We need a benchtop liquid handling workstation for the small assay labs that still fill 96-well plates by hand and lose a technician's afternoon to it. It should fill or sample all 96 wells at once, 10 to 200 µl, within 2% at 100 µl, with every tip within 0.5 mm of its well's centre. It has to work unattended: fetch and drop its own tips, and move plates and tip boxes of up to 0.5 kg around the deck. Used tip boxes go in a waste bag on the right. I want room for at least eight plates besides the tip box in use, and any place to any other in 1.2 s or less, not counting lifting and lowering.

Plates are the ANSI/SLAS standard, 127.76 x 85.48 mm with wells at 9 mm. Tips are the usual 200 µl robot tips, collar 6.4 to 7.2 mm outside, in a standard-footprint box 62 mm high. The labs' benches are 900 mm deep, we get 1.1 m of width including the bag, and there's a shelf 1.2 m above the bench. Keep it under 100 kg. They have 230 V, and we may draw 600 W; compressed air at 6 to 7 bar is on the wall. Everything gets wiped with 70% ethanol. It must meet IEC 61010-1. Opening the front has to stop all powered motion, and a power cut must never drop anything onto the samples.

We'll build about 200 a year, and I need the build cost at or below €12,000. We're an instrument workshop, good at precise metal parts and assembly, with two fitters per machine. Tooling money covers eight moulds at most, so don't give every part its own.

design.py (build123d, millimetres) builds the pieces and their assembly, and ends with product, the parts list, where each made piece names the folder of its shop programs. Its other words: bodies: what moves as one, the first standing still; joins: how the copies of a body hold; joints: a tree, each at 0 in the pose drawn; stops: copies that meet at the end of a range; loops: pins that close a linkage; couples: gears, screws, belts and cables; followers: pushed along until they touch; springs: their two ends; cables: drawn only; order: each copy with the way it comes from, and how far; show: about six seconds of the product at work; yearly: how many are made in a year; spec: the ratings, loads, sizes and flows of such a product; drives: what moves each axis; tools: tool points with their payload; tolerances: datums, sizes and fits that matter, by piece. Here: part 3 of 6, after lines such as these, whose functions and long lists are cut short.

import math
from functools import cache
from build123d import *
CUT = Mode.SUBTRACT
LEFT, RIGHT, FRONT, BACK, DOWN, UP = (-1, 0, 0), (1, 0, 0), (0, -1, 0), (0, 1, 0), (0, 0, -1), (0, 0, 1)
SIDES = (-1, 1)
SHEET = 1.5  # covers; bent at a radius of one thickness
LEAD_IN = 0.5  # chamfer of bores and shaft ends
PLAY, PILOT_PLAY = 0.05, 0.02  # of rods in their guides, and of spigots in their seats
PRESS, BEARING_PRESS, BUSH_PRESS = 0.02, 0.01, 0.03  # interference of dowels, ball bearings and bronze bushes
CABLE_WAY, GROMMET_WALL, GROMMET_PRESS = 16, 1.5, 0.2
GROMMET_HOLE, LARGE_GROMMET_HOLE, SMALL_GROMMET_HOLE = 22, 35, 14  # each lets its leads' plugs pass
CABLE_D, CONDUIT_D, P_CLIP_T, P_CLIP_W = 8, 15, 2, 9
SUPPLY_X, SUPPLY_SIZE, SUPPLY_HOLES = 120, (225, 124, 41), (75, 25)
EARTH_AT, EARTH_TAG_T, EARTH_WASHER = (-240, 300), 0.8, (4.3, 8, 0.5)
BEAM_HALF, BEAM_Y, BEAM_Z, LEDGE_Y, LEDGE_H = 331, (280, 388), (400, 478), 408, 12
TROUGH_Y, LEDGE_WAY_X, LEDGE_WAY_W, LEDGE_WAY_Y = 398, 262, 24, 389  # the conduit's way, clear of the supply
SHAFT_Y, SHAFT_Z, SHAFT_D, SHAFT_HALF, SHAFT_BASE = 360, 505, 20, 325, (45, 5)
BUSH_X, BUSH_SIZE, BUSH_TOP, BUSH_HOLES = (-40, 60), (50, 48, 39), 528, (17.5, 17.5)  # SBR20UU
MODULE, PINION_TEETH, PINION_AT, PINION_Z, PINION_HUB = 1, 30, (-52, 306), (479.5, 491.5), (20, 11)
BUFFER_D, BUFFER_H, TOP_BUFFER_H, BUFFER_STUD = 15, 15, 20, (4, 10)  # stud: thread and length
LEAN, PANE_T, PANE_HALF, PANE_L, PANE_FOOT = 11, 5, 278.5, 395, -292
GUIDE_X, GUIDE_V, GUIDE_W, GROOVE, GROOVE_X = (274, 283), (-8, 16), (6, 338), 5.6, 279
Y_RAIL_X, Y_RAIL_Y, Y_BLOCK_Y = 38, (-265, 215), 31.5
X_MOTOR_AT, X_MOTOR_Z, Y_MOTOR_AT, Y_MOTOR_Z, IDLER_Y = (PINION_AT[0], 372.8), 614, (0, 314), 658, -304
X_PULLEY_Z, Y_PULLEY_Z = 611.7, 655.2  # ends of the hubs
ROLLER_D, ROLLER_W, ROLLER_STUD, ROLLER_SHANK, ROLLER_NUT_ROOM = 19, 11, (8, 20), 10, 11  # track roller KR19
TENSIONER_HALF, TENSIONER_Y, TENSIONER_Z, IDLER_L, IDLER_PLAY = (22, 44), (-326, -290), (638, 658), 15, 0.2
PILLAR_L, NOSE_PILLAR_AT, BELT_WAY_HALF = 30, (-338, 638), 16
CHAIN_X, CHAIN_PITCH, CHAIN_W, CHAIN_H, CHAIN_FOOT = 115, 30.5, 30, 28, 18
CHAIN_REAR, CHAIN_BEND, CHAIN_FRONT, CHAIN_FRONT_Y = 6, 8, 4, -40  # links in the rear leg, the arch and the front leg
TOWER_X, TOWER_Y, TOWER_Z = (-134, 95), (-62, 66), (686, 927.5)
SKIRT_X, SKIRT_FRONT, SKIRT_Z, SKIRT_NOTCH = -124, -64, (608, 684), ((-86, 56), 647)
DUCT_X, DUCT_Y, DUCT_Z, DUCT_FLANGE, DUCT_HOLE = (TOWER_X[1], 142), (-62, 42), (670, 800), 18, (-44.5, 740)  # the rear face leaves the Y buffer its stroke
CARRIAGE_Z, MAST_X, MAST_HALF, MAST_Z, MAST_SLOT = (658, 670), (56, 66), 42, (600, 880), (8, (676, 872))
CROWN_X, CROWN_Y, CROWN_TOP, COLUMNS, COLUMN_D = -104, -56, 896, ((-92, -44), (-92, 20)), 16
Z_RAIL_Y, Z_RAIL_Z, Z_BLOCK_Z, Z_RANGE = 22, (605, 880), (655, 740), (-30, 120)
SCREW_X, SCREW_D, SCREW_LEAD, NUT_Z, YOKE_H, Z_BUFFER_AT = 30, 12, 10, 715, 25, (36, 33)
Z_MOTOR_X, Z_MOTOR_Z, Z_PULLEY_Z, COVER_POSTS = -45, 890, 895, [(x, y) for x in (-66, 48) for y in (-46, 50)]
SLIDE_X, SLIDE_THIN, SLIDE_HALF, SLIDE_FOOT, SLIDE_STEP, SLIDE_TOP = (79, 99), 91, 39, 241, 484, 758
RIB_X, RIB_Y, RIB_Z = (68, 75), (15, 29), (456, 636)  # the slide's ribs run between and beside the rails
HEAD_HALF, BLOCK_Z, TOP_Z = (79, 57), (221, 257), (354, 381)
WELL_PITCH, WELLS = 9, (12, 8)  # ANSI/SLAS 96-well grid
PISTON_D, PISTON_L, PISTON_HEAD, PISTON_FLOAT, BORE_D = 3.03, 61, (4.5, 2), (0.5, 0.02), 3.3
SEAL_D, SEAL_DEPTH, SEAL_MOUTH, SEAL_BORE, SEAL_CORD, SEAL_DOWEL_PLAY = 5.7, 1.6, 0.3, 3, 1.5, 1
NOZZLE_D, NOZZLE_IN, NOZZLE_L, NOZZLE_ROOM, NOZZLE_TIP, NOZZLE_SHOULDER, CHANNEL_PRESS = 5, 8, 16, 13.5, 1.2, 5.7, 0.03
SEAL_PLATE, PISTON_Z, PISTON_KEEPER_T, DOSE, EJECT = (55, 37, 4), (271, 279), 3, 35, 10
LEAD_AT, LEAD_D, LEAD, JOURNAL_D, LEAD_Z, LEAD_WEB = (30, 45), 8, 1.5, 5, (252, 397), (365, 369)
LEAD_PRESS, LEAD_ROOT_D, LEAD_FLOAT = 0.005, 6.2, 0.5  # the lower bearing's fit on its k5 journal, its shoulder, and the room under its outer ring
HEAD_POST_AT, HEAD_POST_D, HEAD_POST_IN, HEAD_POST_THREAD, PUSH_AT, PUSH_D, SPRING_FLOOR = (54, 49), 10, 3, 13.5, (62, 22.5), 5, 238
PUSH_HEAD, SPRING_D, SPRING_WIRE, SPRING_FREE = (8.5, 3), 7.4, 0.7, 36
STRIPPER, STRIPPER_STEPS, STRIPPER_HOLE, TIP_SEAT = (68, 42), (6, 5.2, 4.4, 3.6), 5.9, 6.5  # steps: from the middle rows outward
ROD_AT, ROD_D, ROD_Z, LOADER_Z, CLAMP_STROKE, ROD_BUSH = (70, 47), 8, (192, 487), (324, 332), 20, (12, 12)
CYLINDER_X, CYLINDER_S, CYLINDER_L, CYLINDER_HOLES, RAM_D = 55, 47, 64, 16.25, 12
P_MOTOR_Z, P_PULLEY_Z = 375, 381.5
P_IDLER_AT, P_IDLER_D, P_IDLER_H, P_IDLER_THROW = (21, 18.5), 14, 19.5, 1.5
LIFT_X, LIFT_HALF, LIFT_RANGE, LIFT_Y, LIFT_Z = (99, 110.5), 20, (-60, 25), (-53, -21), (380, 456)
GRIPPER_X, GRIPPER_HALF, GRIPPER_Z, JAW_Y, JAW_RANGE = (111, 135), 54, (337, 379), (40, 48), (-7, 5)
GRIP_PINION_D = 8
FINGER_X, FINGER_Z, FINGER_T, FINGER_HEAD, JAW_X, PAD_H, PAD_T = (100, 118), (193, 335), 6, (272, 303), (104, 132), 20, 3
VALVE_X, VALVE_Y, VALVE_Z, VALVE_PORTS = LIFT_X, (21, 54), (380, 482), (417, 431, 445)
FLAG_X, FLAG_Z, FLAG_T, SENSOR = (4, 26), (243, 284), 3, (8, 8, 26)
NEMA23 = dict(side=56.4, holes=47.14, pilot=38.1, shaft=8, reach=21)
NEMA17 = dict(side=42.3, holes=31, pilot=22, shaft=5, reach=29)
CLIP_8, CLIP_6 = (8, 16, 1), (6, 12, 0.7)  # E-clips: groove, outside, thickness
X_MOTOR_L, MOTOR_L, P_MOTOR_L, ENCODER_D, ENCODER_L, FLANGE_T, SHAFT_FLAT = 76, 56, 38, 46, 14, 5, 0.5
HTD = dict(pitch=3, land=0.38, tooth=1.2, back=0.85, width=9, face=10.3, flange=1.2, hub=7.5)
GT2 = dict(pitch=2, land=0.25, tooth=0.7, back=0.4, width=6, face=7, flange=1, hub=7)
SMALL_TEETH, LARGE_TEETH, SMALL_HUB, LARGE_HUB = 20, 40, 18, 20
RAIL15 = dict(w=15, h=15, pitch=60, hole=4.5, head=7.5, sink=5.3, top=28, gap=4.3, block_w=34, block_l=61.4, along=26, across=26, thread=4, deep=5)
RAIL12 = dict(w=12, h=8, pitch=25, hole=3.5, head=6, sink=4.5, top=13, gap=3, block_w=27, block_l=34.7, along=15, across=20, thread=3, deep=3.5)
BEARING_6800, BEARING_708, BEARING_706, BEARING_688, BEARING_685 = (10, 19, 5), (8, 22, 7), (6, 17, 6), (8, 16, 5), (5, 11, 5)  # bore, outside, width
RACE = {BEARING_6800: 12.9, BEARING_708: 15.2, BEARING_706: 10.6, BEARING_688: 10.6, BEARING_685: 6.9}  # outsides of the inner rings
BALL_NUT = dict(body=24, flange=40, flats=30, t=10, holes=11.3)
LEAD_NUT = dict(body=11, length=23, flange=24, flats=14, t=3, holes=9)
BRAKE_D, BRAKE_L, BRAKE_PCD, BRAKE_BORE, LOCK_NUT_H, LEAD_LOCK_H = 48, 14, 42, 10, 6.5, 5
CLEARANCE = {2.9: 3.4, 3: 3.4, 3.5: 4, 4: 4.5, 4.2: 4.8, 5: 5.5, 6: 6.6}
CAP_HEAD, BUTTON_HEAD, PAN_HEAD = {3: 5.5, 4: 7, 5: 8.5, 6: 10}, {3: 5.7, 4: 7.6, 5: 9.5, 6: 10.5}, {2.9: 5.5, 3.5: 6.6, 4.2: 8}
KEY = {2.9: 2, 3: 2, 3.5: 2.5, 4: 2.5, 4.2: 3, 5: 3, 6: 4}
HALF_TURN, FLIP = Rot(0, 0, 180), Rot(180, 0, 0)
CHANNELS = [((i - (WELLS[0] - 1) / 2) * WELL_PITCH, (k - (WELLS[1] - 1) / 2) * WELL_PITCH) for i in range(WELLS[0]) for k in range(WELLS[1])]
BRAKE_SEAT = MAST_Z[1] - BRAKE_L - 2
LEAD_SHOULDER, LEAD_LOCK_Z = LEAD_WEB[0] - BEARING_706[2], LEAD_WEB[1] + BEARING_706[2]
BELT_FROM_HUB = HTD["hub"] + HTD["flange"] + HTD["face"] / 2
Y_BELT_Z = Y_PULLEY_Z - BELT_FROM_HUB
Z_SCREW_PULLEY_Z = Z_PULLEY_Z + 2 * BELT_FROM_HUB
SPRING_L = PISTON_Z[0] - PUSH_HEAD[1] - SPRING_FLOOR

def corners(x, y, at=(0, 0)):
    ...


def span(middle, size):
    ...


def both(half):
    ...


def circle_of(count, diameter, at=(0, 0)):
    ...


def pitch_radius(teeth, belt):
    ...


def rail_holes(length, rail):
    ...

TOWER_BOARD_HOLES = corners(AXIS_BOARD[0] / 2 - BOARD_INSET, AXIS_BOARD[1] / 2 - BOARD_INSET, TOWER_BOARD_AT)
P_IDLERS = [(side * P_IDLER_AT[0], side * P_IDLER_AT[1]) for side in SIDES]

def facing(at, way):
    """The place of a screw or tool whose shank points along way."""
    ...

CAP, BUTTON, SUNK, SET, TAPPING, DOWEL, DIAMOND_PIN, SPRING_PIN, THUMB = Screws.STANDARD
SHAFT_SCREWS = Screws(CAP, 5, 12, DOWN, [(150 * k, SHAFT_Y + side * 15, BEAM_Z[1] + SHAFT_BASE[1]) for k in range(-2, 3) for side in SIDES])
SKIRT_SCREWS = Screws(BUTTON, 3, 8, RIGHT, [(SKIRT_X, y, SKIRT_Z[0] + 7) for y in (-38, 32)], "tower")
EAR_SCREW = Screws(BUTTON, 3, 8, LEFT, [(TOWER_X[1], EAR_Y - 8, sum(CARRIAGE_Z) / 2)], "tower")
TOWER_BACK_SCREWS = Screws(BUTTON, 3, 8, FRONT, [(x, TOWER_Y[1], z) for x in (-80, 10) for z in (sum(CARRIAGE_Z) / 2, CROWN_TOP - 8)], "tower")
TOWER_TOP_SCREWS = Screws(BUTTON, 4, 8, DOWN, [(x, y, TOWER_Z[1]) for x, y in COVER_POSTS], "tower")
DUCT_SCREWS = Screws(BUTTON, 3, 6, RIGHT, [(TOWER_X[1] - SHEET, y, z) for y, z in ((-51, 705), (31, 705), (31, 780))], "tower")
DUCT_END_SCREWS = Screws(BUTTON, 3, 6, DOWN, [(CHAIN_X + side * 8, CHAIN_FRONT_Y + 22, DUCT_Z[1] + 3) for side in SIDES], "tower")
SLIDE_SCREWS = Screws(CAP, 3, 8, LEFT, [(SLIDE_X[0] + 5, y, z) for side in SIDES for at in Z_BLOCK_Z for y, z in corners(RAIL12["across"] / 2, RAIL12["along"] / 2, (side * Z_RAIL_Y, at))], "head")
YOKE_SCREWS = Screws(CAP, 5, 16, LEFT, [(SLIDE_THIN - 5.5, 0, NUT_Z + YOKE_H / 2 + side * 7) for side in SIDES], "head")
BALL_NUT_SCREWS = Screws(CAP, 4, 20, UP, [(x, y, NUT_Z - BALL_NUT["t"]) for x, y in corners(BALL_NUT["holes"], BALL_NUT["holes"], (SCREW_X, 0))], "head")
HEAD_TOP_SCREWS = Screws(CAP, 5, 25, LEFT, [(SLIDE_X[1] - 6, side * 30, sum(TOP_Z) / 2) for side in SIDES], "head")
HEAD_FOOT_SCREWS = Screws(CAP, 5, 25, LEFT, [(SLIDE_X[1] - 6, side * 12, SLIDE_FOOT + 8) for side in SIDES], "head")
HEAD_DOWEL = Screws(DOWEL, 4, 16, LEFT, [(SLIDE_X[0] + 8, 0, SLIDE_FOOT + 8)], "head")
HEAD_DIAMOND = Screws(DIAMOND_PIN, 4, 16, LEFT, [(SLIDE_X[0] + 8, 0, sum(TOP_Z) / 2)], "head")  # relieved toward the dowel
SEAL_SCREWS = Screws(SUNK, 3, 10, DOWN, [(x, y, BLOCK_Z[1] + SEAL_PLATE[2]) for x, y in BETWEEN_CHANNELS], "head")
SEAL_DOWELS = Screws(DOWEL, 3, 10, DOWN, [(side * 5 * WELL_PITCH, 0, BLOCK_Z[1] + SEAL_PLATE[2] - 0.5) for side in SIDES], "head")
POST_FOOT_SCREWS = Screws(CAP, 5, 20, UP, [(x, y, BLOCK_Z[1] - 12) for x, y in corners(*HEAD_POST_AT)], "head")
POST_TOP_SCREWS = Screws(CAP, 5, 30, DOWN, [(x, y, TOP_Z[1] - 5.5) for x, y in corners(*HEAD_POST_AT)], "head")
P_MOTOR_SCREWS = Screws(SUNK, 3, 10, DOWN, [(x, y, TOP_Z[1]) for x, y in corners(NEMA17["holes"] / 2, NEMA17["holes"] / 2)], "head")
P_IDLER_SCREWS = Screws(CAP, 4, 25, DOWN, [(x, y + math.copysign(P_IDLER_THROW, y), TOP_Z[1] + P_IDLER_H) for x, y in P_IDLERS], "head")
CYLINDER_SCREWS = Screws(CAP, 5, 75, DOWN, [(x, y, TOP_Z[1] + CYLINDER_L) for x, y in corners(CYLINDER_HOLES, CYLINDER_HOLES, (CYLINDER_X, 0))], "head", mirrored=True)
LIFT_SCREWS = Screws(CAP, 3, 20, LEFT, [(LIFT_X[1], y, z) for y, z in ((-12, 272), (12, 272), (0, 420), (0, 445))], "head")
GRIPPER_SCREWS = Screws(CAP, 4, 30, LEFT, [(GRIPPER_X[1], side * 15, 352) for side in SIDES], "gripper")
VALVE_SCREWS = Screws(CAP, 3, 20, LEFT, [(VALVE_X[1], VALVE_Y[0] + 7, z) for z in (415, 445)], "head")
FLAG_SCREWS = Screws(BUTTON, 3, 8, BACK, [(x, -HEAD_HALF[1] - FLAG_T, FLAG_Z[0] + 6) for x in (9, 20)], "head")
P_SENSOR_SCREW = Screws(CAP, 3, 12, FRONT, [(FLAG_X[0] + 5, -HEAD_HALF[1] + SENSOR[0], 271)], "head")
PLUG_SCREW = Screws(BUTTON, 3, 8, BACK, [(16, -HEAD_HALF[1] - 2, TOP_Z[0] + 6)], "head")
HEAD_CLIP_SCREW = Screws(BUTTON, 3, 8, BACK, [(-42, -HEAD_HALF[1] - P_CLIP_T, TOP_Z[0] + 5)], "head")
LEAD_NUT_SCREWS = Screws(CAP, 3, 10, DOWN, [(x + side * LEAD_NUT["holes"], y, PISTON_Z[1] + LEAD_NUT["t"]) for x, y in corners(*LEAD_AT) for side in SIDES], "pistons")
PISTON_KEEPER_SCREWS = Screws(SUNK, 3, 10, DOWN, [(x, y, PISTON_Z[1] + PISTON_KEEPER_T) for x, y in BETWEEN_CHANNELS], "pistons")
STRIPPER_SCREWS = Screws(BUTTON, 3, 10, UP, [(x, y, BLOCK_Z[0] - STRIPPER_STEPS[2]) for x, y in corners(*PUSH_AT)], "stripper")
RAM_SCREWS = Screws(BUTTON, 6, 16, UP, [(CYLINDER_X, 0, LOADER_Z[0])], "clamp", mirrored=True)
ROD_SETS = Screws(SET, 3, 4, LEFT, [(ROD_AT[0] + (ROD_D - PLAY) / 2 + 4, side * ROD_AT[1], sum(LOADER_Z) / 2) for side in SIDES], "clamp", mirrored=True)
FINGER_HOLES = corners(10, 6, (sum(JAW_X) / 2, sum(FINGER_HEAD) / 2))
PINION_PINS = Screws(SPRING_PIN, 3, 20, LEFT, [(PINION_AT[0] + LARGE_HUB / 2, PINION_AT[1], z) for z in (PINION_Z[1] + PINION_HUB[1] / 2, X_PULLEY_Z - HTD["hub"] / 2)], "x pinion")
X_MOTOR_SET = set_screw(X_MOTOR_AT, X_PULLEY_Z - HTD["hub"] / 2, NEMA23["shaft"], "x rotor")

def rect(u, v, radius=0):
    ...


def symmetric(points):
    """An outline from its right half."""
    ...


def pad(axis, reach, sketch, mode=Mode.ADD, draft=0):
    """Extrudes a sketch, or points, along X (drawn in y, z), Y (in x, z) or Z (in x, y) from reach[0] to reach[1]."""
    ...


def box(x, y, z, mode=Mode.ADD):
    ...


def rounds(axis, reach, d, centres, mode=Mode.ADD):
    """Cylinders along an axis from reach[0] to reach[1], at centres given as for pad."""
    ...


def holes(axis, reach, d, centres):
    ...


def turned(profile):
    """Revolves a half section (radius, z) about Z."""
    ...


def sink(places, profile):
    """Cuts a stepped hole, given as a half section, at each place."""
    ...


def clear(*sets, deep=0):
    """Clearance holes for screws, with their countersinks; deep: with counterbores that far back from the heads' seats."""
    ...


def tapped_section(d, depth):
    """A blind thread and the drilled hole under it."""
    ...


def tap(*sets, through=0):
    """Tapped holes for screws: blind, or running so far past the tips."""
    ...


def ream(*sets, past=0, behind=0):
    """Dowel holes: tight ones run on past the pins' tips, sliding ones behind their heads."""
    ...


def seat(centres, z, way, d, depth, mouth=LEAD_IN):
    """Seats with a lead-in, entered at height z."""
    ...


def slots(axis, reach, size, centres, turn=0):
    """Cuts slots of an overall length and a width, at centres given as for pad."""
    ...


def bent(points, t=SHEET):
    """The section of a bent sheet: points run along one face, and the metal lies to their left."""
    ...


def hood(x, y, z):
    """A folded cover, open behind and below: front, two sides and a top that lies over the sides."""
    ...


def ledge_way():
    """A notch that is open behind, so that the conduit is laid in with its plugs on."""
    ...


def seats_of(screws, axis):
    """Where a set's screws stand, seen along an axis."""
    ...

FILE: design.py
def tapped_post(profile, d, depth):
    """A turned post with a tapped hole in each end; profile: its outside, from the foot up."""
    low, top = profile[0][1], profile[-1][1]
    with BuildPart() as post:
        turned([(0, low), *profile, (0, top)])
        sink([facing((0, 0, low), UP), Pos(0, 0, top)], tapped_section(d, depth))
    return post.part


@cache
def make_column():
    r, length = COLUMN_D / 2, MAST_Z[1] - CARRIAGE_Z[1]
    return tapped_post([(r - LEAD_IN, 0), (r, LEAD_IN), (r, length - LEAD_IN), (r - LEAD_IN, length)], 6, 15)


def make_yoke():
    z, neck = (NUT_Z, NUT_Z + YOKE_H), MAST_SLOT[0] - 1
    left, right, front, rear = SCREW_X - 20, SCREW_X + 20, -29, Z_BUFFER_AT[1] + 8
    ear_x, ear_y = MAST_X[0] - 1, front + SENSOR[1]  # the ear is the home sensor's target
    with BuildPart() as yoke:
        pad("Z", z, [(left, front, 8), (ear_x, front), (ear_x, ear_y), (right, ear_y, 4), (right, -neck, 4), (SLIDE_X[0], -neck), (SLIDE_X[0], neck), (right, neck, 4), (right, rear, 3), (left, rear, 8)])
        seat([(SCREW_X, 0)], NUT_Z, UP, BALL_NUT["body"], YOKE_H)
        tap(BALL_NUT_SCREWS, YOKE_SCREWS)
    return yoke.part


def make_tower_hood():
    with BuildPart() as cover:
        hood(TOWER_X, TOWER_Y, TOWER_Z)
        holes("X", (TOWER_X[1] - SHEET, TOWER_X[1]), GROMMET_HOLE, [DUCT_HOLE])
        clear(TOWER_TOP_SCREWS, DUCT_SCREWS)
    return cover.part


def make_tower_skirt():
    rear, (notch, top) = TOWER_Y[1] - SHEET, SKIRT_NOTCH
    with BuildPart() as skirt:
        pad("Z", SKIRT_Z, bent([(SKIRT_X, rear), (SKIRT_X, SKIRT_FRONT), (TOWER_X[1], SKIRT_FRONT), (TOWER_X[1], rear)]))
        pad("Y", (SKIRT_FRONT, SKIRT_FRONT + SHEET), rect(notch, (SKIRT_Z[0] - 10, top), 3), CUT)
        clear(SKIRT_SCREWS, EAR_SCREW)
    return skirt.part


def make_tower_back():
    y, gap = (TOWER_Y[1] - SHEET, TOWER_Y[1]), SHEET + 0.3
    left, right, top = TOWER_X[0] + gap, TOWER_X[1] - gap, TOWER_Z[1] - gap
    with BuildPart() as back:
        pad("Y", y, [(SKIRT_X + gap, CARRIAGE_Z[0], 2), (right, CARRIAGE_Z[0], 2), (right, top, 2), (left, top, 2), (left, TOWER_Z[0], 2), (SKIRT_X + gap, TOWER_Z[0], 2)])
        holes("Y", y, 4.2, TOWER_BOARD_HOLES)
        clear(TOWER_BACK_SCREWS)
    return back.part


def make_duct():
    (inner, outer), (front, rear), (low, top), bend = DUCT_X, DUCT_Y, DUCT_Z, 2 * SHEET
    with BuildPart() as duct:
        pad("Z", (low, top - bend), bent([(inner, front + DUCT_FLANGE), (inner, front), (outer, front), (outer, rear), (inner, rear), (inner, rear - DUCT_FLANGE)]))
        box((inner, inner + bend), (front, front + DUCT_FLANGE), (DUCT_HOLE[1] - GROMMET_HOLE, top), CUT)
        pad("Y", (front + bend, rear - bend), bent([(outer, top - 3 * bend), (outer, top), (inner, top)]))
        box((inner, outer - bend - 1), DUCT_Y, (top - SHEET, top))
        for wall in ((front, front + SHEET), (rear - SHEET, rear)):
            box((inner + bend + 1, outer - bend - 1), wall, (top - bend, top - SHEET - 0.3))
        holes("X", (inner, inner + SHEET), 4.2, seats_of(DUCT_SCREWS, "X"))
        holes("Z", (top - SHEET, top), 4.2, seats_of(DUCT_END_SCREWS, "Z"))
        holes("Z", (top - SHEET, top), GROMMET_HOLE, [(CHAIN_X, CHAIN_FRONT_Y)])
    return duct.part


# ---- Head

def make_slide():
    (back, front), (crest, floor), (inner, outer) = SLIDE_X, RIB_X, RIB_Y
    with BuildPart() as slide:
        pad("Y", both(SLIDE_HALF), [(back, SLIDE_FOOT), (front, SLIDE_FOOT), (front, SLIDE_STEP), (SLIDE_THIN, SLIDE_STEP), (SLIDE_THIN, SLIDE_TOP), (back, SLIDE_TOP)])
        box((crest, back), both(SLIDE_HALF), RIB_Z)
        for side in SIDES:
            box((crest, floor), (side * inner, side * outer), RIB_Z, CUT)
        clear(SLIDE_SCREWS, YOKE_SCREWS, HEAD_TOP_SCREWS, HEAD_FOOT_SCREWS, deep=8)
        for pin in (HEAD_DOWEL, HEAD_DIAMOND):  # sliding fits, blind so that the pins can't work out
            seat([(back, 0)], pin.places[0].position.Z, RIGHT, pin.d + PILOT_PLAY, pin.length / 2 + 1)
        tap(LIFT_SCREWS, VALVE_SCREWS)
    return slide.part


def head_outline():
    half_x, half_y = HEAD_HALF
    return rect(both(half_x), both(half_y), 3)


def make_cylinder_block():
    low, top = BLOCK_Z
    with BuildPart() as block:
        pad("Z", BLOCK_Z, head_outline())
        sink([Pos(x, y, 0) for x, y in CHANNELS], [(0, low), (NOZZLE_D / 2, low), (NOZZLE_D / 2, low + NOZZLE_IN), (BORE_D / 2, low + NOZZLE_IN), (BORE_D / 2, top - SEAL_DEPTH), (SEAL_D / 2, top - SEAL_DEPTH),
                                                   (SEAL_D / 2, top - SEAL_MOUTH), (SEAL_D / 2 + SEAL_MOUTH, top), (0, top)])
        seat(corners(*LEAD_AT), top, DOWN, BEARING_685[1] + PILOT_PLAY, BEARING_685[2] + LEAD_FLOAT)  # the outer rings of the 685 bearings slide in these seats
        holes("Z", (LEAD_Z[0] - 1, top), 9, corners(*LEAD_AT))
        holes("Z", BLOCK_Z, PUSH_D, corners(*PUSH_AT))
        holes("Z", (SPRING_FLOOR, top), 8, corners(*PUSH_AT))
        holes("Z", BLOCK_Z, ROD_D + 1, corners(*ROD_AT))
        seat(corners(*ROD_AT), top, DOWN, *ROD_BUSH)
        seat(corners(*HEAD_POST_AT), top, DOWN, HEAD_POST_D, HEAD_POST_IN)
        clear(POST_FOOT_SCREWS, deep=top - low)
        tap(SEAL_SCREWS, HEAD_FOOT_SCREWS, FLAG_SCREWS)
        ream(HEAD_DOWEL, SEAL_DOWELS, past=1)
    return block.part


@cache
def make_nozzle():  # for 200 microlitre robot tips with a collar of 6.4 to 7.2 outside: two bands seal in the collar, which seats on the shoulder
    shank, shoulder, low = (NOZZLE_D + CHANNEL_PRESS) / 2, NOZZLE_SHOULDER / 2, -NOZZLE_L
    with BuildPart() as nozzle:
        turned([(BORE_D / 2, NOZZLE_IN), (shank - 0.3, NOZZLE_IN), (shank, NOZZLE_IN - 0.5), (shank, 0), (shoulder, 0), (shoulder, -TIP_SEAT), (2.6, -TIP_SEAT), (2.6, -TIP_SEAT - 2), (2.4, -TIP_SEAT - 2.5),
                (2.4, low + 3), (2, low), (NOZZLE_TIP / 2, low), (NOZZLE_TIP / 2, -NOZZLE_ROOM - 0.6), (BORE_D / 2, -NOZZLE_ROOM)])
    return nozzle.part


@cache
def make_piston():  # its head floats under the keeper, so that it finds its seal
    r, head, neck = PISTON_D / 2, PISTON_HEAD[0] / 2, -PISTON_HEAD[1]
    with BuildPart() as piston:
        turned([(0, 0), (head, 0), (head, neck), (r, neck), (r, 0.8 - PISTON_L), (r - 0.3, -PISTON_L), (0, -PISTON_L)])
    return piston.part


def make_seal_plate():
    z = (BLOCK_Z[1], BLOCK_Z[1] + SEAL_PLATE[2])
    with BuildPart() as plate:
        pad("Z", z, rect(both(SEAL_PLATE[0]), both(SEAL_PLATE[1]), 2))
        seat(CHANNELS, z[1], DOWN, BORE_D, SEAL_PLATE[2])
        clear(SEAL_SCREWS)
        ream(SEAL_DOWELS, behind=1)
        slots("Z", z, (SEAL_DOWELS.d + SEAL_DOWEL_PLAY, SEAL_DOWELS.d), seats_of(SEAL_DOWELS, "Z")[1:])  # the second dowel only clocks the plate
    return plate.part


def make_piston_plate():
    ear, tip, edge = HEAD_POST_AT[0] - HEAD_POST_D / 2 - 1, HEAD_HALF[1] - 1, HEAD_POST_AT[1] - HEAD_POST_D / 2 - 1
    quarter = [(PUSH_AT[0] + 5, edge, 3), (ear, edge, 4), (ear, tip, 3), (15, tip, 3), (15, edge, 4)]
    with BuildPart() as plate:
        pad("Z", PISTON_Z, symmetric([*((x, -y, r) for x, y, r in reversed(quarter)), *quarter]))
        holes("Z", PISTON_Z, BORE_D, CHANNELS)
        holes("Z", (PISTON_Z[1] - PISTON_HEAD[1] - PISTON_FLOAT[1], PISTON_Z[1]), PISTON_HEAD[0] + PISTON_FLOAT[0], CHANNELS)
        holes("Z", PISTON_Z, LEAD_NUT["body"] + 0.1, corners(*LEAD_AT))
        tap(LEAD_NUT_SCREWS, PISTON_KEEPER_SCREWS, through=4)
    return plate.part


def make_piston_keeper():
    with BuildPart() as plate:
        pad("Z", (PISTON_Z[1], PISTON_Z[1] + PISTON_KEEPER_T), rect(both(SEAL_PLATE[0]), both(SEAL_PLATE[1]), 2))
        clear(PISTON_KEEPER_SCREWS)
    return plate.part


@cache
def make_head_post():  # its ends stand in reamed seats and line up block and top plate; its collar ends the pistons' stroke
    r, rim, collar = (HEAD_POST_D - PILOT_PLAY) / 2, HEAD_POST_D / 2 + 3, PISTON_Z[1] + DOSE - BLOCK_Z[1]
    low, top = -HEAD_POST_IN, TOP_Z[0] - BLOCK_Z[1] + HEAD_POST_IN
    return tapped_post([(r - 0.3, low), (r, low + 0.3), (r, collar), (rim, collar), (rim, collar + 4), (r, collar + 4), (r, top - 0.3), (r - 0.3, top)], 5, HEAD_POST_THREAD)


def make_top_plate():
    low, top = TOP_Z
    rams = [(side * CYLINDER_X, 0) for side in SIDES]
    with BuildPart() as plate:
        pad("Z", TOP_Z, head_outline())
        pad("Z", (low, P_MOTOR_Z), rect(both(24), both(24), 5), CUT)
        holes("Z", TOP_Z, NEMA17["pilot"] + 0.1, [(0, 0)])
        seat(corners(*LEAD_AT), low, UP, BEARING_706[1] - BEARING_PRESS, LEAD_WEB[0] - low)  # the lock nuts draw each pair of bearings against the web
        seat(corners(*LEAD_AT), top, DOWN, BEARING_706[1] - BEARING_PRESS, top - LEAD_WEB[1])
        holes("Z", TOP_Z, BEARING_706[1] - 3, corners(*LEAD_AT))
        seat(corners(*HEAD_POST_AT), low, UP, HEAD_POST_D, HEAD_POST_IN)
        holes("Z", TOP_Z, RAM_D + 2, rams)
        holes("Z", TOP_Z, ROD_D + 1, corners(*ROD_AT))
        seat(corners(*ROD_AT), top, DOWN, *ROD_BUSH)
        clear(POST_TOP_SCREWS, P_MOTOR_SCREWS, deep=6)
        tap(HEAD_TOP_SCREWS, CYLINDER_SCREWS, PLUG_SCREW, HEAD_CLIP_SCREW)
        tap(P_IDLER_SCREWS, through=1)
        ream(HEAD_DIAMOND, past=1)
    return plate.part

def make_stripper_plate():  # its steps push the tips off two rows at a time
    top = BLOCK_Z[0]
    with BuildPart() as plate:
        pad("Z", (top - STRIPPER_STEPS[-1], top), rect(both(STRIPPER[0]), both(STRIPPER[1]), 3))
        for k, t in enumerate(STRIPPER_STEPS[:-1], 1):
            box(both(STRIPPER[0]), both(k * WELL_PITCH), (top - t, top))
        holes("Z", (top - STRIPPER_STEPS[0], top), STRIPPER_HOLE, CHANNELS)
        clear(STRIPPER_SCREWS)
    return plate.part


@cache
def make_push_rod():
    r, head, length = (PUSH_D - PLAY) / 2, PUSH_HEAD[0] / 2, PISTON_Z[0] - BLOCK_Z[0]
    with BuildPart() as rod:
        turned([(0, 0), (r - 0.2, 0), (r, 0.2), (r, length - PUSH_HEAD[1]), (head, length - PUSH_HEAD[1]), (head, length - 0.3), (head - 0.3, length), (0, length)])
        sink([FLIP], tapped_section(3, 7))
    return rod.part


@cache
def make_stripper_spring():
    with BuildPart() as spring:
        turned(rect((SPRING_D / 2 - SPRING_WIRE, SPRING_D / 2), (0, SPRING_L)))
    return spring.part


def make_loading_plate():
    with BuildPart() as plate:
        pad("Z", LOADER_Z, rect(both(HEAD_HALF[0] - 1), both(HEAD_HALF[1] - 1), 6))
        pad("Z", LOADER_Z, rect(both(24), (-HEAD_HALF[1] + 24, 24), 5), CUT)
        box(both(18), (-HEAD_HALF[1], 0), LOADER_Z, CUT)  # the way of the motor's lead
        holes("Z", LOADER_Z, LEAD_NUT["body"] + 2, corners(*LEAD_AT))
        holes("Z", LOADER_Z, HEAD_POST_D + 1, corners(*HEAD_POST_AT))
        holes("Z", LOADER_Z, ROD_D, corners(*ROD_AT))
        clear(RAM_SCREWS)
        for side in SIDES:
            holes("X", (side * ROD_AT[0], side * HEAD_HALF[0]), 3, seats_of(ROD_SETS, "X")[:2])
    return plate.part


@cache
def make_clamp_rod():  # its foot catches under a hook of the tip carrier, and pulls the tips on to the nozzles
    r, (low, top), groove, wide = (ROD_D - PLAY) / 2, ROD_Z, CLIP_6[0] / 2, CLIP_6[2] + 0.05
    below, above = LOADER_Z[0] - wide, LOADER_Z[1] + wide
    with BuildPart() as rod:
        turned([(0, low), (r - 1.5, low), (r, low + 1.5), (r, low + 4), (2.5, low + 4), (2.5, low + 11), (r, low + 13), (r, below), (groove, below), (groove, LOADER_Z[0]), (r, LOADER_Z[0]),
                (r, LOADER_Z[1]), (groove, LOADER_Z[1]), (groove, above), (r, above), (r, top - LEAD_IN), (r - LEAD_IN, top), (0, top)])
    return rod.part


@cache
def make_finger():
    (left, right), (low, top), y = FINGER_X, FINGER_Z, (-JAW_Y[1] - FINGER_T, -JAW_Y[1])
    with BuildPart() as finger:
        pad("Y", y, [(left, low, 3), (right, low, 3), (right, FINGER_HEAD[0], 3), (JAW_X[1], FINGER_HEAD[0], 2), (JAW_X[1], FINGER_HEAD[1], 2), (right, FINGER_HEAD[1], 3), (right, top, 2), (left, top, 2)])
        holes("Y", y, CLEARANCE[3], FINGER_HOLES)
    return finger.part


@cache
def make_finger_plate():
    y = (-JAW_Y[1] - FINGER_T - SHEET, -JAW_Y[1] - FINGER_T)
    with BuildPart() as plate:
        pad("Y", y, rect(JAW_X, (FINGER_HEAD[0] + 2, FINGER_HEAD[1] - 2), 2))
        holes("Y", y, CLEARANCE[3], FINGER_HOLES)
    return plate.part


def make_sensor_bracket():
    with BuildPart() as bracket:
        pad("Y", (-HEAD_HALF[1] - FLAG_T, -HEAD_HALF[1]), rect(FLAG_X, FLAG_Z, 2))
        clear(FLAG_SCREWS)
        tap(P_SENSOR_SCREW, through=1)
    return bracket.part


# ---- Standard parts

def hexagon(across):
    return circle_of(6, across / math.cos(math.pi / 6))


@cache
def make_screw(kind, d, length):
    r, tip = d / 2, 0.12 * d
    shank = [(r, tip - length), (r - tip, -length), (0, -length)]
    if kind == CAP:
        top, head = d, [(CAP_HEAD[d] / 2 - 0.1 * d, d), (CAP_HEAD[d] / 2, 0.9 * d), (CAP_HEAD[d] / 2, 0), (r, 0)]
    elif kind == BUTTON:
        top, head = 0.55 * d, [(0.45 * d, 0.55 * d), (0.42 * BUTTON_HEAD[d], 0.3 * d), (BUTTON_HEAD[d] / 2, 0.08 * d), (BUTTON_HEAD[d] / 2, 0), (r, 0)]
    elif kind == SUNK:
        top, head = 0, [(1.12 * d, 0), (r, r - 1.12 * d)]
    elif kind == TAPPING:
        top, head = 0.83 * d, [(PAN_HEAD[d] / 2, 0.83 * d, 0.4 * d), (PAN_HEAD[d] / 2, 0), (r, 0)]
        shank = [(r, 0.8 * d - length), (0.1 * d, -length), (0, -length)]
    else:
        top, head = 0, [(r - tip, 0), (r, -tip)]
    with BuildPart() as screw:
        turned([(0, top), *head, *shank])
        pad("Z", (top - 0.4 * d, top), hexagon(d / 2 if kind == SET else KEY[d]), CUT)
    return screw.part


@cache
def make_dowel(d, length):
    with BuildPart() as pin:
        turned([(0, 0), (0.4 * d, 0), (d / 2, 0.1 * d), (d / 2, length - 0.1 * d), (0.4 * d, length), (0, length)])
    return pin.part


def make_diamond_pin(d, length):
    with BuildPart() as pin:
        turned([(0, -length), (0.4 * d, -length), (d / 2, 0.1 * d - length), (d / 2, -0.1 * d), (0.4 * d, 0), (0, 0)])
        for side in SIDES:
            pad("Z", (-length / 2, 0), [(side * 0.15 * d, -d / 2), (side * 0.4 * d, 0), (side * 0.15 * d, d / 2), (side * d, d / 2), (side * d, -d / 2)], CUT)
    return pin.part


@cache
def make_spring_pin(d, length):
    r, wall = d / 2, 0.2 * d
    with BuildPart() as pin:
        turned([(r - wall, 0), (r - wall / 2, 0), (r, -wall), (r, wall - length), (r - wall / 2, -length), (r - wall, -length)])
        box(both(0.06 * d), (-r, 0), (-length, 0), CUT)
    return pin.part


def make_thumb_screw(d, length):
    r, rim, under, top = d / 2, 2 * d, 6, 9.5
    with BuildPart() as screw:
        turned([(0, top), (rim - 0.4, top), (rim, top - 0.4), (rim, under + 0.4), (rim - 0.4, under), (d, under), (d, 0), (r, 0), (r, 0.4 - length), (r - 0.4, -length), (0, -length)])
        with Locations((0, 0, (under + top) / 2)), PolarLocations(rim, 46):
            Box(0.6, 0.6, top - under, rotation=(0, 0, 45), mode=CUT)  # knurl
    return screw.part


@cache
def make_nut(d, across, height):
    with BuildPart() as nut:
        pad("Z", (0, height), hexagon(across))
        holes("Z", (0, height), d, [(0, 0)])
    return nut.part


@cache
def make_nylon_nut():
    with BuildPart() as nut:
        add(make_nut(ROLLER_STUD[0], 13, 6.8))
        turned([(4, 6.8), (6.1, 6.8), (6.1, 8.3), (5.2, 9.2), (4, 9.2)])
    return nut.part


@cache
def make_lock_nut(d, across, height):
    with BuildPart() as nut:
        rounds("Z", (0, 1), 1.5 * d, [(0, 0)])
        pad("Z", (1, height), hexagon(across))
        holes("Z", (0, height), d, [(0, 0)])
    return nut.part


@cache
def make_sleeve(bore, outside, length):
    """A spacer, a bush, a standoff or one ring of a bearing."""
    with BuildPart() as sleeve:
        turned(rect((bore / 2, outside / 2), (0, length)))
    return sleeve.part


def make_inner_ring(bearing):
    return make_sleeve(bearing[0], RACE[bearing], bearing[2])


def make_outer_ring(bearing):
    return make_sleeve(RACE[bearing] + 0.1, bearing[1], bearing[2])


@cache
def make_clinch_nut(d):
    shank, body, height = {3: (4.2, 6.3, 1.5), 4: (5.4, 7.9, 2)}[d]
    with BuildPart() as nut:
        turned([(d / 2, -0.9), (shank / 2, -0.9), (shank / 2, 0), (body / 2, 0), (body / 2, height), (d / 2, height)])
    return nut.part


@cache
def make_e_clip(clip):
    groove, outside, t = clip
    with BuildPart() as ring:
        turned(rect((groove / 2, outside / 2), (0, t)))
        box((0, outside), both(0.42 * groove), (0, t), CUT)
    return ring.part


@cache
def make_o_ring():
    with BuildPart() as ring:
        Torus(SEAL_BORE / 2 + SEAL_CORD / 2, SEAL_CORD / 2)
    return ring.part


@cache
def make_magnet():
    with BuildPart() as magnet:
        rounds("Z", (0, 3), 6, [(0, 0)])
    return magnet.part


@cache
def make_buffer(height, d=BUFFER_D, stud=BUFFER_STUD):
    stud_d, stud_l = stud
    with BuildPart() as buffer:
        turned([(0, height), (d / 2, height, 1), (d / 2, 0), (stud_d / 2, 0), (stud_d / 2, -stud_l), (0, -stud_l)])
    return buffer.part


@cache
def make_cover_post():
    with BuildPart() as post:
        pad("Z", (0, PILLAR_L), hexagon(7))
        rounds("Z", (-8, 0), 4, [(0, 0)])
        holes("Z", (PILLAR_L - 9, PILLAR_L), 4, [(0, 0)])
    return post.part


@cache
def make_plunger():
    """Its ball travels 1 mm, and is drawn pressed back by the pane."""
    with BuildPart() as plunger:
        turned([(0, (GROOVE - PANE_T) / 2), (0.3, (GROOVE - PANE_T) / 2), (1, 0), (3, 0), (3, -14), (0, -14)])
        box(both(3), both(0.5), (-14, -12.8), CUT)
    return plunger.part


@cache
def make_grommet(size):
    """Its rim bears on z = 0."""
    bore, hole = size / 2 - GROMMET_WALL, (size + GROMMET_PRESS) / 2
    with BuildPart() as grommet:
        turned([(bore, 1.5, 0.7), (hole + 1.2, 1.5), (hole + 1.2, 0), (hole, 0), (hole, -3.5), (hole - 0.5, -4.5), (bore, -4.5)])
    return grommet.part


@cache
def make_p_clip(size):
    """Its screw's head bears on z = 0, and the cable runs along x."""
    d, screw, reach = size
    middle = (reach, d / 2 + 1 - P_CLIP_T)
    with BuildPart() as clip:
        box(both(P_CLIP_W / 2), (-screw - 0.5, reach - 1), (-P_CLIP_T, 0))
        rounds("X", both(P_CLIP_W / 2), d + 1.9, [middle])
        holes("X", both(P_CLIP_W / 2), d, [middle])
        holes("Z", (-P_CLIP_T, 0), CLEARANCE[screw], [(0, 0)])
    return clip.part


def make_cable_seal():
    z = (BEAM_Z[0], BEAM_Z[0] + LEDGE_H)
    with BuildPart() as seal:
        pad("Z", z, ledge_way())
        holes("Z", z, CONDUIT_D, [(LEDGE_WAY_X, TROUGH_Y)])
    return seal.part


@cache
def make_finger_pad():
    with BuildPart() as rubber:
        pad("Y", (-JAW_Y[1], PAD_T - JAW_Y[1]), rect(FINGER_X, (FINGER_Z[0], FINGER_Z[0] + PAD_H), 3))
    return rubber.part


def make_ring_terminal():
    with BuildPart() as terminal:
        turned(rect((2.15, 4), (0, EARTH_TAG_T)))
        box((3, 8), both(1.7), (0, EARTH_TAG_T))
        rounds("X", (7, 18), 4.4, [(0, 2.2)])
    return terminal.part


# ---- Bought guides and drive parts

def make_x_shaft():
    (wide, thick), z = SHAFT_BASE, BEAM_Z[1]
    with BuildPart() as shaft:
        pad("X", both(SHAFT_HALF), [(SHAFT_Y + y, z + h) for y, h in symmetric([(wide / 2, 0), (wide / 2, thick), (7, thick), (4, 10), (4, 20)])])
        rounds("X", both(SHAFT_HALF), SHAFT_D, [(SHAFT_Y, SHAFT_Z)])
        clear(SHAFT_SCREWS)
    return shaft.part


@cache
def make_ball_bush():
    """An open ball bush in its housing; its top lies on z = 0."""
    length, wide, high = BUSH_SIZE
    with BuildPart() as bush:
        pad("X", both(length / 2), symmetric([(wide / 2, 0), (wide / 2, 6 - high), (wide / 2 - 6, -high)]))
        holes("X", both(length / 2), SHAFT_D + 0.04, [(0, SHAFT_Z - BUSH_TOP)])
        box(both(length / 2), both(5), (-high, SHAFT_Z - BUSH_TOP), CUT)
        holes("Z", (-12, 0), 6, corners(*BUSH_HOLES))
    return bush.part


def rail_section(rail, play=0):
    w, h = rail["w"] / 2 + play, rail["h"]
    return symmetric([(w, 0), (w, 0.45 * h + play), (w - 1, 0.45 * h + 1 + play), (w - 1, 0.75 * h - 0.5 - play), (w, 0.75 * h + 0.5 - play), (w, h + play)])


def profile_rail(rail, length):
    with BuildPart() as bar:
        pad("X", both(length / 2), rail_section(rail))
        places = [(x, 0) for x in rail_holes(length, rail)]
        holes("Z", (0, rail["h"]), rail["hole"], places)
        holes("Z", (rail["h"] - rail["sink"], rail["h"]), rail["head"], places)
    return bar.part


def rail_block(rail):
    with BuildPart() as block:
        pad("X", both(rail["block_l"] / 2), rect(both(rail["block_w"] / 2), (rail["gap"], rail["top"]), 1))
        pad("X", both(rail["block_l"] / 2), rail_section(rail, 0.02), CUT)
        holes("Z", (rail["top"] - rail["deep"], rail["top"]), rail["thread"], corners(rail["along"] / 2, rail["across"] / 2))
    return block.part


@cache
def make_y_rail():
    return profile_rail(RAIL15, Y_RAIL_Y[1] - Y_RAIL_Y[0])


@cache
def make_y_block():
    return rail_block(RAIL15)


@cache
def make_z_rail():
    return profile_rail(RAIL12, Z_RAIL_Z[1] - Z_RAIL_Z[0])


@cache
def make_z_block():
    return rail_block(RAIL12)


def rotor_core(frame, length, play=0):
    """The half section of a stepper's rotor."""
    r, core = frame["shaft"] / 2 + play, 0.27 * frame["side"] + play
    return [(r, 12 - length - play), (core, 12 - length - play), (core, play - 10), (r, play - 10)]


def stepper(frame, length, tapped=False):
    """A stepper with its encoder behind; the flange lies on z = 0 and the shaft points up."""
    half, bolts, r = frame["side"] / 2, corners(frame["holes"] / 2, frame["holes"] / 2), frame["shaft"] / 2 + 0.02
    with BuildPart() as motor:
        pad("Z", (-length, 0), symmetric([(half - 4, -half), (half, 4 - half), (half, half - 4), (half - 4, half)]))
        rounds("Z", (-length - ENCODER_L, -length), min(ENCODER_D, 2 * half - 4), [(0, 0)])
        rounds("Z", (0, 1.6), frame["pilot"], [(0, 0)])
        if frame is NEMA23:
            holes("Z", (-FLANGE_T, 0), 5 if tapped else 5.1, bolts)
            for x, y in corners(half, half):
                pad("Z", (-length, -FLANGE_T), rect(span(x, 19), span(y, 19), 4.8), CUT)
        else:
            holes("Z", (-5, 0), 3, bolts)
        sink([Pos(0, 0, 0)], [(0, -length), (r, -length), *rotor_core(frame, length, 0.1), (r, 1.6), (0, 1.6)])
    return motor.part


def rotor(frame, length):
    r, reach = frame["shaft"] / 2, frame["reach"]
    with BuildPart() as shaft:
        turned([(0, 2 - length), (r, 2 - length), *rotor_core(frame, length), (r, reach), (0, reach)])
        box((r - SHAFT_FLAT, r), both(r), (3, reach), CUT)
    return shaft.part


def make_x_motor():
    return stepper(NEMA23, X_MOTOR_L)


def make_x_rotor():
    return rotor(NEMA23, X_MOTOR_L)


def make_y_motor():
    return stepper(NEMA23, MOTOR_L)


def make_y_rotor():
    return rotor(NEMA23, MOTOR_L)


def make_z_motor():
    return stepper(NEMA23, MOTOR_L, tapped=True)


def make_z_rotor():
    return rotor(NEMA23, MOTOR_L)


def make_piston_motor():
    return stepper(NEMA17, P_MOTOR_L)


def make_piston_rotor():
    return rotor(NEMA17, P_MOTOR_L)


def make_brake():
    """Its flange lies on z = 0, the coil below."""
    bore = BRAKE_BORE / 2 + 0.5
    with BuildPart() as brake:
        turned([(bore, 0), (BRAKE_D / 2, 0), (BRAKE_D / 2, -BRAKE_L), (bore, -BRAKE_L), (bore, -6.1), (17.5, -6.1), (17.5, -2), (bore, -2)])
        holes("Z", (-BRAKE_L, 0), 3.2, circle_of(3, BRAKE_PCD))
    return brake.part


def make_brake_disc():
    r, z = BRAKE_BORE / 2, (-6, -2.1)
    with BuildPart() as disc:
        turned(rect((r, 17), z))
        box((r - SHAFT_FLAT, r + 1), both(3), z)  # bears on the screw's flat
    return disc.part


def toothed_rim(teeth, belt):
    r, half, deep = pitch_radius(teeth, belt) - belt["land"], belt["pitch"] / 3, belt["tooth"] + 0.08
    flanks = [(-half, r), (-0.6 * half, r - deep), (0.6 * half, r - deep), (half, r)]
    return [(h * math.cos(turn), h * math.sin(turn)) for k in range(teeth) for u, h in flanks for turn in [2 * math.pi * k / teeth + u / r]]


def pulley_body(teeth, belt, start, face):
    """A toothed rim between two flanges, from height start upward."""
    flange, rim = belt["flange"], 2 * pitch_radius(teeth, belt) + 3.5
    rounds("Z", (start, start + flange), rim, [(0, 0)])
    pad("Z", (start + flange, start + flange + face), toothed_rim(teeth, belt))
    rounds("Z", (start + flange + face, start + 2 * flange + face), rim, [(0, 0)])


def pulley(teeth, belt, bore, hub, belts=1, screw=3, pinned=False):
    """A timing pulley; the hub's end lies on z = 0, and the set screw or cross pin points along x."""
    with BuildPart() as wheel:
        rounds("Z", (0, belt["hub"]), hub, [(0, 0)])
        pulley_body(teeth, belt, belt["hub"], belts * belt["face"])
        holes("Z", (0, 40), bore, [(0, 0)])
        holes("X", (-hub / 2 if pinned else 0, hub / 2), screw, [(0, belt["hub"] / 2)])
    return wheel.part


@cache
def make_small_pulley():
    return pulley(SMALL_TEETH, HTD, NEMA23["shaft"], SMALL_HUB, screw=X_MOTOR_SET.d)


def make_large_pulley():
    return pulley(LARGE_TEETH, HTD, BEARING_6800[0], LARGE_HUB, screw=PINION_PINS.d, pinned=True)


def make_motor_pulley():
    return pulley(SMALL_TEETH, GT2, NEMA17["shaft"], 13, belts=2)


@cache
def make_screw_pulley():
    return pulley(LARGE_TEETH, GT2, JOURNAL_D, 13)


def make_idler():
    with BuildPart() as wheel:
        pulley_body(SMALL_TEETH, HTD, -HTD["face"] / 2 - HTD["flange"], HTD["face"])
        holes("Z", both(IDLER_L), 8.04, [(0, 0)])
    return wheel.part


def make_idler_core():
    with BuildPart() as core:
        half, wheel = IDLER_L / 2, HTD["face"] / 2 + HTD["flange"] + 0.05
        turned([(2.5, -half), (5, -half), (5, -wheel), (4, -wheel), (4, wheel), (5, wheel), (5, half), (2.5, half)])
    return core.part


@cache
def make_belt_roller():
    return make_sleeve(8.04, P_IDLER_D, P_IDLER_H - 4.1)


@cache
def make_eccentric():
    """The roller's axle; it is turned about its screw to tighten the belt."""
    with BuildPart() as core:
        turned([(0, 0), (5, 0), (5, 1), (4, 1), (4, P_IDLER_H - 3), (0, P_IDLER_H - 3)])
        pad("Z", (P_IDLER_H - 3, P_IDLER_H), hexagon(11))
        holes("Z", (0, P_IDLER_H), 4.2, [(0, -P_IDLER_THROW)])
    return core.part


def belt_round(wheels, belt, z):
    """A toothed belt round wheels (x, y, teeth) that are listed anticlockwise; a roller on its back has minus its diameter for teeth."""
    centres, radii = [Vector(x, y) for x, y, _ in wheels], [pitch_radius(teeth, belt) if teeth > 0 else teeth / 2 - belt["back"] for *_, teeth in wheels]
    count, normals = len(wheels), []
    for k in range(count):
        run = centres[(k + 1) % count] - centres[k]
        normals.append(math.atan2(run.Y, run.X) - math.acos((radii[k] - radii[(k + 1) % count]) / run.length))

    def on_wheel(k, turn, h):
        return centres[k % count] + Vector(math.cos(turn), math.sin(turn)) * (radii[k % count] + h)

    wraps = [(normals[k] - normals[k - 1]) % math.copysign(2 * math.pi, radii[k]) for k in range(count)]
    runs = [(on_wheel(k + 1, normals[k], 0) - on_wheel(k, normals[k], 0)).length for k in range(count)]
    length = sum(runs) + sum(r * wrap for r, wrap in zip(radii, wraps))

    def along(s, h):
        for k in range(count):
            if s < radii[k] * wraps[k]:
                return on_wheel(k, normals[k - 1] + s / radii[k], h)
            s -= radii[k] * wraps[k]
            if s < runs[k]:
                start = on_wheel(k, normals[k], h)
                return start + (on_wheel(k + 1, normals[k], h) - start) * (s / runs[k])
            s -= runs[k]

    teeth, half, land = round(length / belt["pitch"]), belt["pitch"] / 3, -belt["land"]
    flanks = [(-half, land), (-0.5 * half, land - belt["tooth"]), (0.5 * half, land - belt["tooth"]), (half, land)]
    first = radii[0] * (-normals[-1] % (2 * math.pi / wheels[0][2]))  # a tooth lies in a groove of the first wheel
    inside = [along((first + k * length / teeth + u) % length, h) for k in range(teeth) for u, h in flanks]
    with BuildPart() as band:
        with BuildLine(mode=Mode.PRIVATE) as back:
            for k in range(count):
                ThreePointArc(*(on_wheel(k, normals[k - 1] + part * wraps[k], belt["back"]) for part in (0, 0.5, 1)))
                Line(on_wheel(k, normals[k], belt["back"]), on_wheel(k + 1, normals[k], belt["back"]))
        pad("Z", span(z, belt["width"]), Face(back.wire(), [Wire.make_polygon(inside)]))
    return band.part


def make_x_belt():
    return belt_round([(*X_MOTOR_AT, SMALL_TEETH), (*PINION_AT, LARGE_TEETH)], HTD, X_PULLEY_Z - BELT_FROM_HUB)


def make_y_belt():
    return belt_round([(0, IDLER_Y, SMALL_TEETH), (*Y_MOTOR_AT, SMALL_TEETH)], HTD, Y_BELT_Z)


def make_z_belt():
    return belt_round([(Z_MOTOR_X, 0, SMALL_TEETH), (SCREW_X, 0, SMALL_TEETH)], HTD, Z_PULLEY_Z + BELT_FROM_HUB)


@cache
def make_piston_belt():
    return belt_round([(0, 0, SMALL_TEETH), (*P_IDLERS[0], -P_IDLER_D), (-LEAD_AT[0], -LEAD_AT[1], LARGE_TEETH), (LEAD_AT[0], -LEAD_AT[1], LARGE_TEETH)], GT2, P_PULLEY_Z + GT2["flange"] + GT2["face"] / 2)


def make_ball_screw():
    r, journal, foot, shoulder = SCREW_D / 2, BEARING_708[0] / 2, CARRIAGE_Z[1], CROWN_TOP - 2 * BEARING_708[2]
    with BuildPart() as screw:
        turned([(0, foot - BEARING_688[2]), (journal, foot - BEARING_688[2]), (journal, foot + 1), (r, foot + 1), (r, BRAKE_SEAT), (BRAKE_BORE / 2, BRAKE_SEAT), (BRAKE_BORE / 2, shoulder),
                (journal, shoulder), (journal, Z_SCREW_PULLEY_Z), (0, Z_SCREW_PULLEY_Z)])
        box((BRAKE_BORE / 2 - SHAFT_FLAT, r), both(r), (BRAKE_SEAT + 6, shoulder), CUT)
        box((journal - SHAFT_FLAT, journal), both(journal), (Z_SCREW_PULLEY_Z - 8, Z_SCREW_PULLEY_Z), CUT)
    return screw.part


def make_ball_nut():
    z = (NUT_Z - BALL_NUT["t"], NUT_Z)
    with BuildPart() as nut:
        rounds("Z", z, BALL_NUT["flange"], [(0, 0)])
        box(both(BALL_NUT["flange"]), both(BALL_NUT["flats"] / 2), z, Mode.INTERSECT)
        rounds("Z", (NUT_Z, NUT_Z + YOKE_H), BALL_NUT["body"], [(0, 0)])
        holes("Z", (z[0], NUT_Z + YOKE_H), SCREW_D, [(0, 0)])
        holes("Z", z, CLEARANCE[4], corners(BALL_NUT["holes"], BALL_NUT["holes"]))
    return nut.part


@cache
def make_lead_screw():  # it hangs in the top bearings; the lower one is pressed on up to its shoulder, and floats in the block
    r, journal, seat_r, (low, top), foot, neck = LEAD_D / 2, JOURNAL_D / 2, BEARING_706[0] / 2, LEAD_Z, BLOCK_Z[1] + 1, TOP_Z[1]
    tight, root, stop = (BEARING_685[0] + LEAD_PRESS) / 2, LEAD_ROOT_D / 2, low + BEARING_685[2]
    with BuildPart() as screw:
        turned([(0, low), (tight - LEAD_IN, low), (tight, low + LEAD_IN), (tight, stop), (root, stop), (root, foot), (r, foot), (r, LEAD_SHOULDER), (seat_r, LEAD_SHOULDER), (seat_r, neck - LEAD_IN),
                (journal, neck), (journal, top - LEAD_IN), (journal - LEAD_IN, top), (0, top)])
        box((journal - SHAFT_FLAT, journal), both(journal), (P_PULLEY_Z, top), CUT)
    return screw.part


@cache
def make_lead_nut():
    """Above the flange a spring presses its two halves apart."""
    low, flange = PISTON_Z[0], (PISTON_Z[1], PISTON_Z[1] + LEAD_NUT["t"])
    with BuildPart() as nut:
        rounds("Z", flange, LEAD_NUT["flange"], [(0, 0)])
        box(both(LEAD_NUT["flange"]), both(LEAD_NUT["flats"] / 2), flange, Mode.INTERSECT)
        rounds("Z", (low, low + LEAD_NUT["length"]), LEAD_NUT["body"], [(0, 0)])
        holes("Z", (low, low + LEAD_NUT["length"]), LEAD_D, [(0, 0)])
        holes("Z", flange, CLEARANCE[3], [(side * LEAD_NUT["holes"], 0) for side in SIDES])
    return nut.part


def make_roller_stud():
    """The nose's track roller; the shoulder lies on z = 0, and the thread points down."""
    r, length = ROLLER_STUD[0] / 2, ROLLER_STUD[1]
    with BuildPart() as stud:
        turned([(0, -length), (r, -length), (r, 0), (7, 0), (7, 0.9), (5, 0.9), (5, ROLLER_W + 1.1), (7, ROLLER_W + 1.1), (7, ROLLER_W + 2), (0, ROLLER_W + 2)])
        pad("Z", (ROLLER_W - 1, ROLLER_W + 2), hexagon(4), CUT)
    return stud.part


def make_roller():
    with BuildPart() as roller:
        turned([(5.02, 1), (ROLLER_D / 2, 1, 0.3), (ROLLER_D / 2, ROLLER_W + 1, 0.3), (5.02, ROLLER_W + 1)])
    return roller.part


def ram_section(play=0):
    """The half section of an air cylinder's piston and rod, from the cylinder's face up."""
    return [(RAM_D / 2 + play, 14), (16 + play, 14), (16 + play, 30 + (CLAMP_STROKE if play else 0)), (0, 30 + (CLAMP_STROKE if play else 0))]


@cache
def make_air_cylinder():
    with BuildPart() as cylinder:
        pad("Z", (0, CYLINDER_L), rect(both(CYLINDER_S / 2), both(CYLINDER_S / 2), 6))
        holes("Z", (0, CYLINDER_L), 5.1, corners(CYLINDER_HOLES, CYLINDER_HOLES))
        sink([Pos(0, 0, 0)], [(0, 0), (RAM_D / 2 + 0.03, 0), *ram_section(0.03)])
        rounds("Y", (CYLINDER_S / 2, CYLINDER_S / 2 + 9), 9, [(0, 24), (0, CYLINDER_L - 8)])  # push-in fittings
    return cylinder.part


@cache
def make_ram():
    end = LOADER_Z[1] - TOP_Z[1]
    with BuildPart() as ram:
        turned([(0, end + 12), (3, end + 12), (3, end), (RAM_D / 2, end), *ram_section()])
    return ram.part


def make_valve():
    with BuildPart() as valve:
        pad("Z", VALVE_Z, rect(VALVE_X, VALVE_Y, 1))
        holes("X", VALVE_X, 3.2, seats_of(VALVE_SCREWS, "X"))
        rounds("Y", (VALVE_Y[1], VALVE_Y[1] + 9), 9, [(sum(VALVE_X) / 2, z) for z in VALVE_PORTS])  # push-in fittings
    return valve.part


def dovetail(play=0):
    x = LIFT_X[0]
    return [(x, -6 - play), (x + 3, -6 - play), (x + 8 + play, -9 - 2 * play), (x + 8 + play, 9 + 2 * play), (x + 3, 6 + play), (x, 6 + play)]


def make_gripper_lift():
    """A rail between two end blocks, with the motor beside the upper one."""
    low, top = GRIPPER_Z[0] + LIFT_RANGE[0], LIFT_Z[0] + LIFT_RANGE[1]
    with BuildPart() as lift:
        pad("Z", (low, top), dovetail())
        box(LIFT_X, both(LIFT_HALF), (low - 10, low))
        pad("X", LIFT_X, [(LIFT_Y[0], LIFT_Z[0], 1), (LIFT_Y[1], LIFT_Z[0], 1), (LIFT_Y[1], top), (LIFT_HALF, top), (LIFT_HALF, LIFT_Z[1], 1), (LIFT_Y[0], LIFT_Z[1], 1)])
        holes("X", LIFT_X, 3.2, seats_of(LIFT_SCREWS, "X"))
    return lift.part


def make_lift_carriage():
    z = (GRIPPER_Z[0], LIFT_Z[0])
    with BuildPart() as carriage:
        box((LIFT_X[0] + 2, GRIPPER_X[0]), both(LIFT_HALF), z)
        pad("Z", z, dovetail(0.03), CUT)
        holes("X", (GRIPPER_X[0] - 8, GRIPPER_X[0]), GRIPPER_SCREWS.d, seats_of(GRIPPER_SCREWS, "X"))
    return carriage.part


def make_gripper():
    middle, low = sum(GRIPPER_X) / 2, GRIPPER_Z[0]
    with BuildPart() as body:
        pad("X", GRIPPER_X, rect(both(GRIPPER_HALF), GRIPPER_Z, 2))
        holes("X", GRIPPER_X, CLEARANCE[4], seats_of(GRIPPER_SCREWS, "X"))
        box(span(middle, 20), both(JAW_Y[1] + JAW_RANGE[1]), (low + 3, low + 9), CUT)
        for side in SIDES:
            box(span(middle, 12), (side * (JAW_Y[0] + JAW_RANGE[0]), side * (JAW_Y[1] + JAW_RANGE[1])), (low, low + 3), CUT)
        holes("Z", (low + 9, low + 30), 4.04, [(middle, 0)])
    return body.part


def make_grip_pinion():
    with BuildPart() as pinion:
        turned([(0, 3.1), (GRIP_PINION_D / 2, 3.1), (GRIP_PINION_D / 2, 8.9), (2, 8.9), (2, 29.9), (0, 29.9)])
    return pinion.part

def jaw(side):
    """One of the gripper's jaws with its rack; side: -1 in front."""
    y, low, middle = sorted(side * v for v in JAW_Y), GRIPPER_Z[0], sum(GRIPPER_X) / 2
    neck = [(middle + u, z) for u, z in symmetric([(5.97, FINGER_HEAD[1] + 10), (5.97, low + 3.03), (9.97, low + 3.03), (9.97, low + 8.97)])]
    with BuildPart() as block:
        pad("Y", y, [(JAW_X[1], FINGER_HEAD[0] + 2), (JAW_X[1], FINGER_HEAD[1]), *neck, (JAW_X[0], FINGER_HEAD[1]), (JAW_X[0], FINGER_HEAD[0] + 2)])
        box((middle - side * (GRIP_PINION_D / 2 + 0.05), middle - side * 9.97), (side * JAW_Y[0], -side * 12), (low + 3.03, low + 8.97))
        holes("Y", y, 3, FINGER_HOLES)
    return block.part


def make_front_jaw():
    return jaw(-1)


def make_rear_jaw():
    return jaw(1)


def chain_cheeks(outer, pin, toward):
    """Half of a link's side plates, about the pin at a height."""
    near, far = CHAIN_W / 2 - 3.5, CHAIN_W / 2
    for side in SIDES:
        x = (side * (far - 1.7), side * far) if outer else (side * near, side * (far - 1.8))
        rounds("X", x, CHAIN_H, [(0, pin)])
        box(x, both(CHAIN_H / 2), (pin, pin + toward * 9))
        pad("X", sorted(x), [(-CHAIN_H / 2, pin), (CHAIN_H / 2, pin), (CHAIN_H / 2 - 2, pin + toward * 16), (2 - CHAIN_H / 2, pin + toward * 16)])
        if outer:
            holes("X", x, 6.1, [(0, pin)])
        else:
            rounds("X", (side * near, side * far), 6, [(0, pin)])


@cache
def make_chain_link():
    inside, middle = CHAIN_W / 2 - 3.5, CHAIN_PITCH / 2
    with BuildPart() as link:
        chain_cheeks(False, 0, 1)
        chain_cheeks(True, CHAIN_PITCH, -1)
        for side in SIDES:
            box((side * inside, side * CHAIN_W / 2), both(3), span(middle, 1.5))
            box(both(inside), (side * (CHAIN_H / 2 - 3.5), side * (CHAIN_H / 2 - 1.5)), (middle - 12, middle + 0.5))
    return link.part


def chain_end(outer):
    """A bracket of the chain; it stands on z = 0."""
    with BuildPart() as end:
        pad("Z", (0, 3), rect(both(CHAIN_W / 2), (-CHAIN_H / 2, CHAIN_H), 1))
        chain_cheeks(outer, CHAIN_FOOT, -1)
        holes("Z", (0, 3), GROMMET_HOLE + 0.6, [(0, 0)])
        holes("Z", (0, 3), CLEARANCE[3], [(side * 8, 22) for side in SIDES])
    return end.part


def make_rear_chain_end():
    return chain_end(True)


def make_front_chain_end():
    return chain_end(False)


# ---- Bought electrics and air

def make_supply():
    length, wide, high = SUPPLY_SIZE
    with BuildPart() as supply:
        pad("Y", both(wide / 2), [(-length / 2, 0), (length / 2, 0), (length / 2, high), (17 - length / 2, high), (17 - length / 2, high / 2), (-length / 2, high / 2)])
        holes("Z", (0, 5), 4, corners(*SUPPLY_HOLES))
        holes("Z", (high - 2, high), 60, [(length / 4, 0)])
    return supply.part
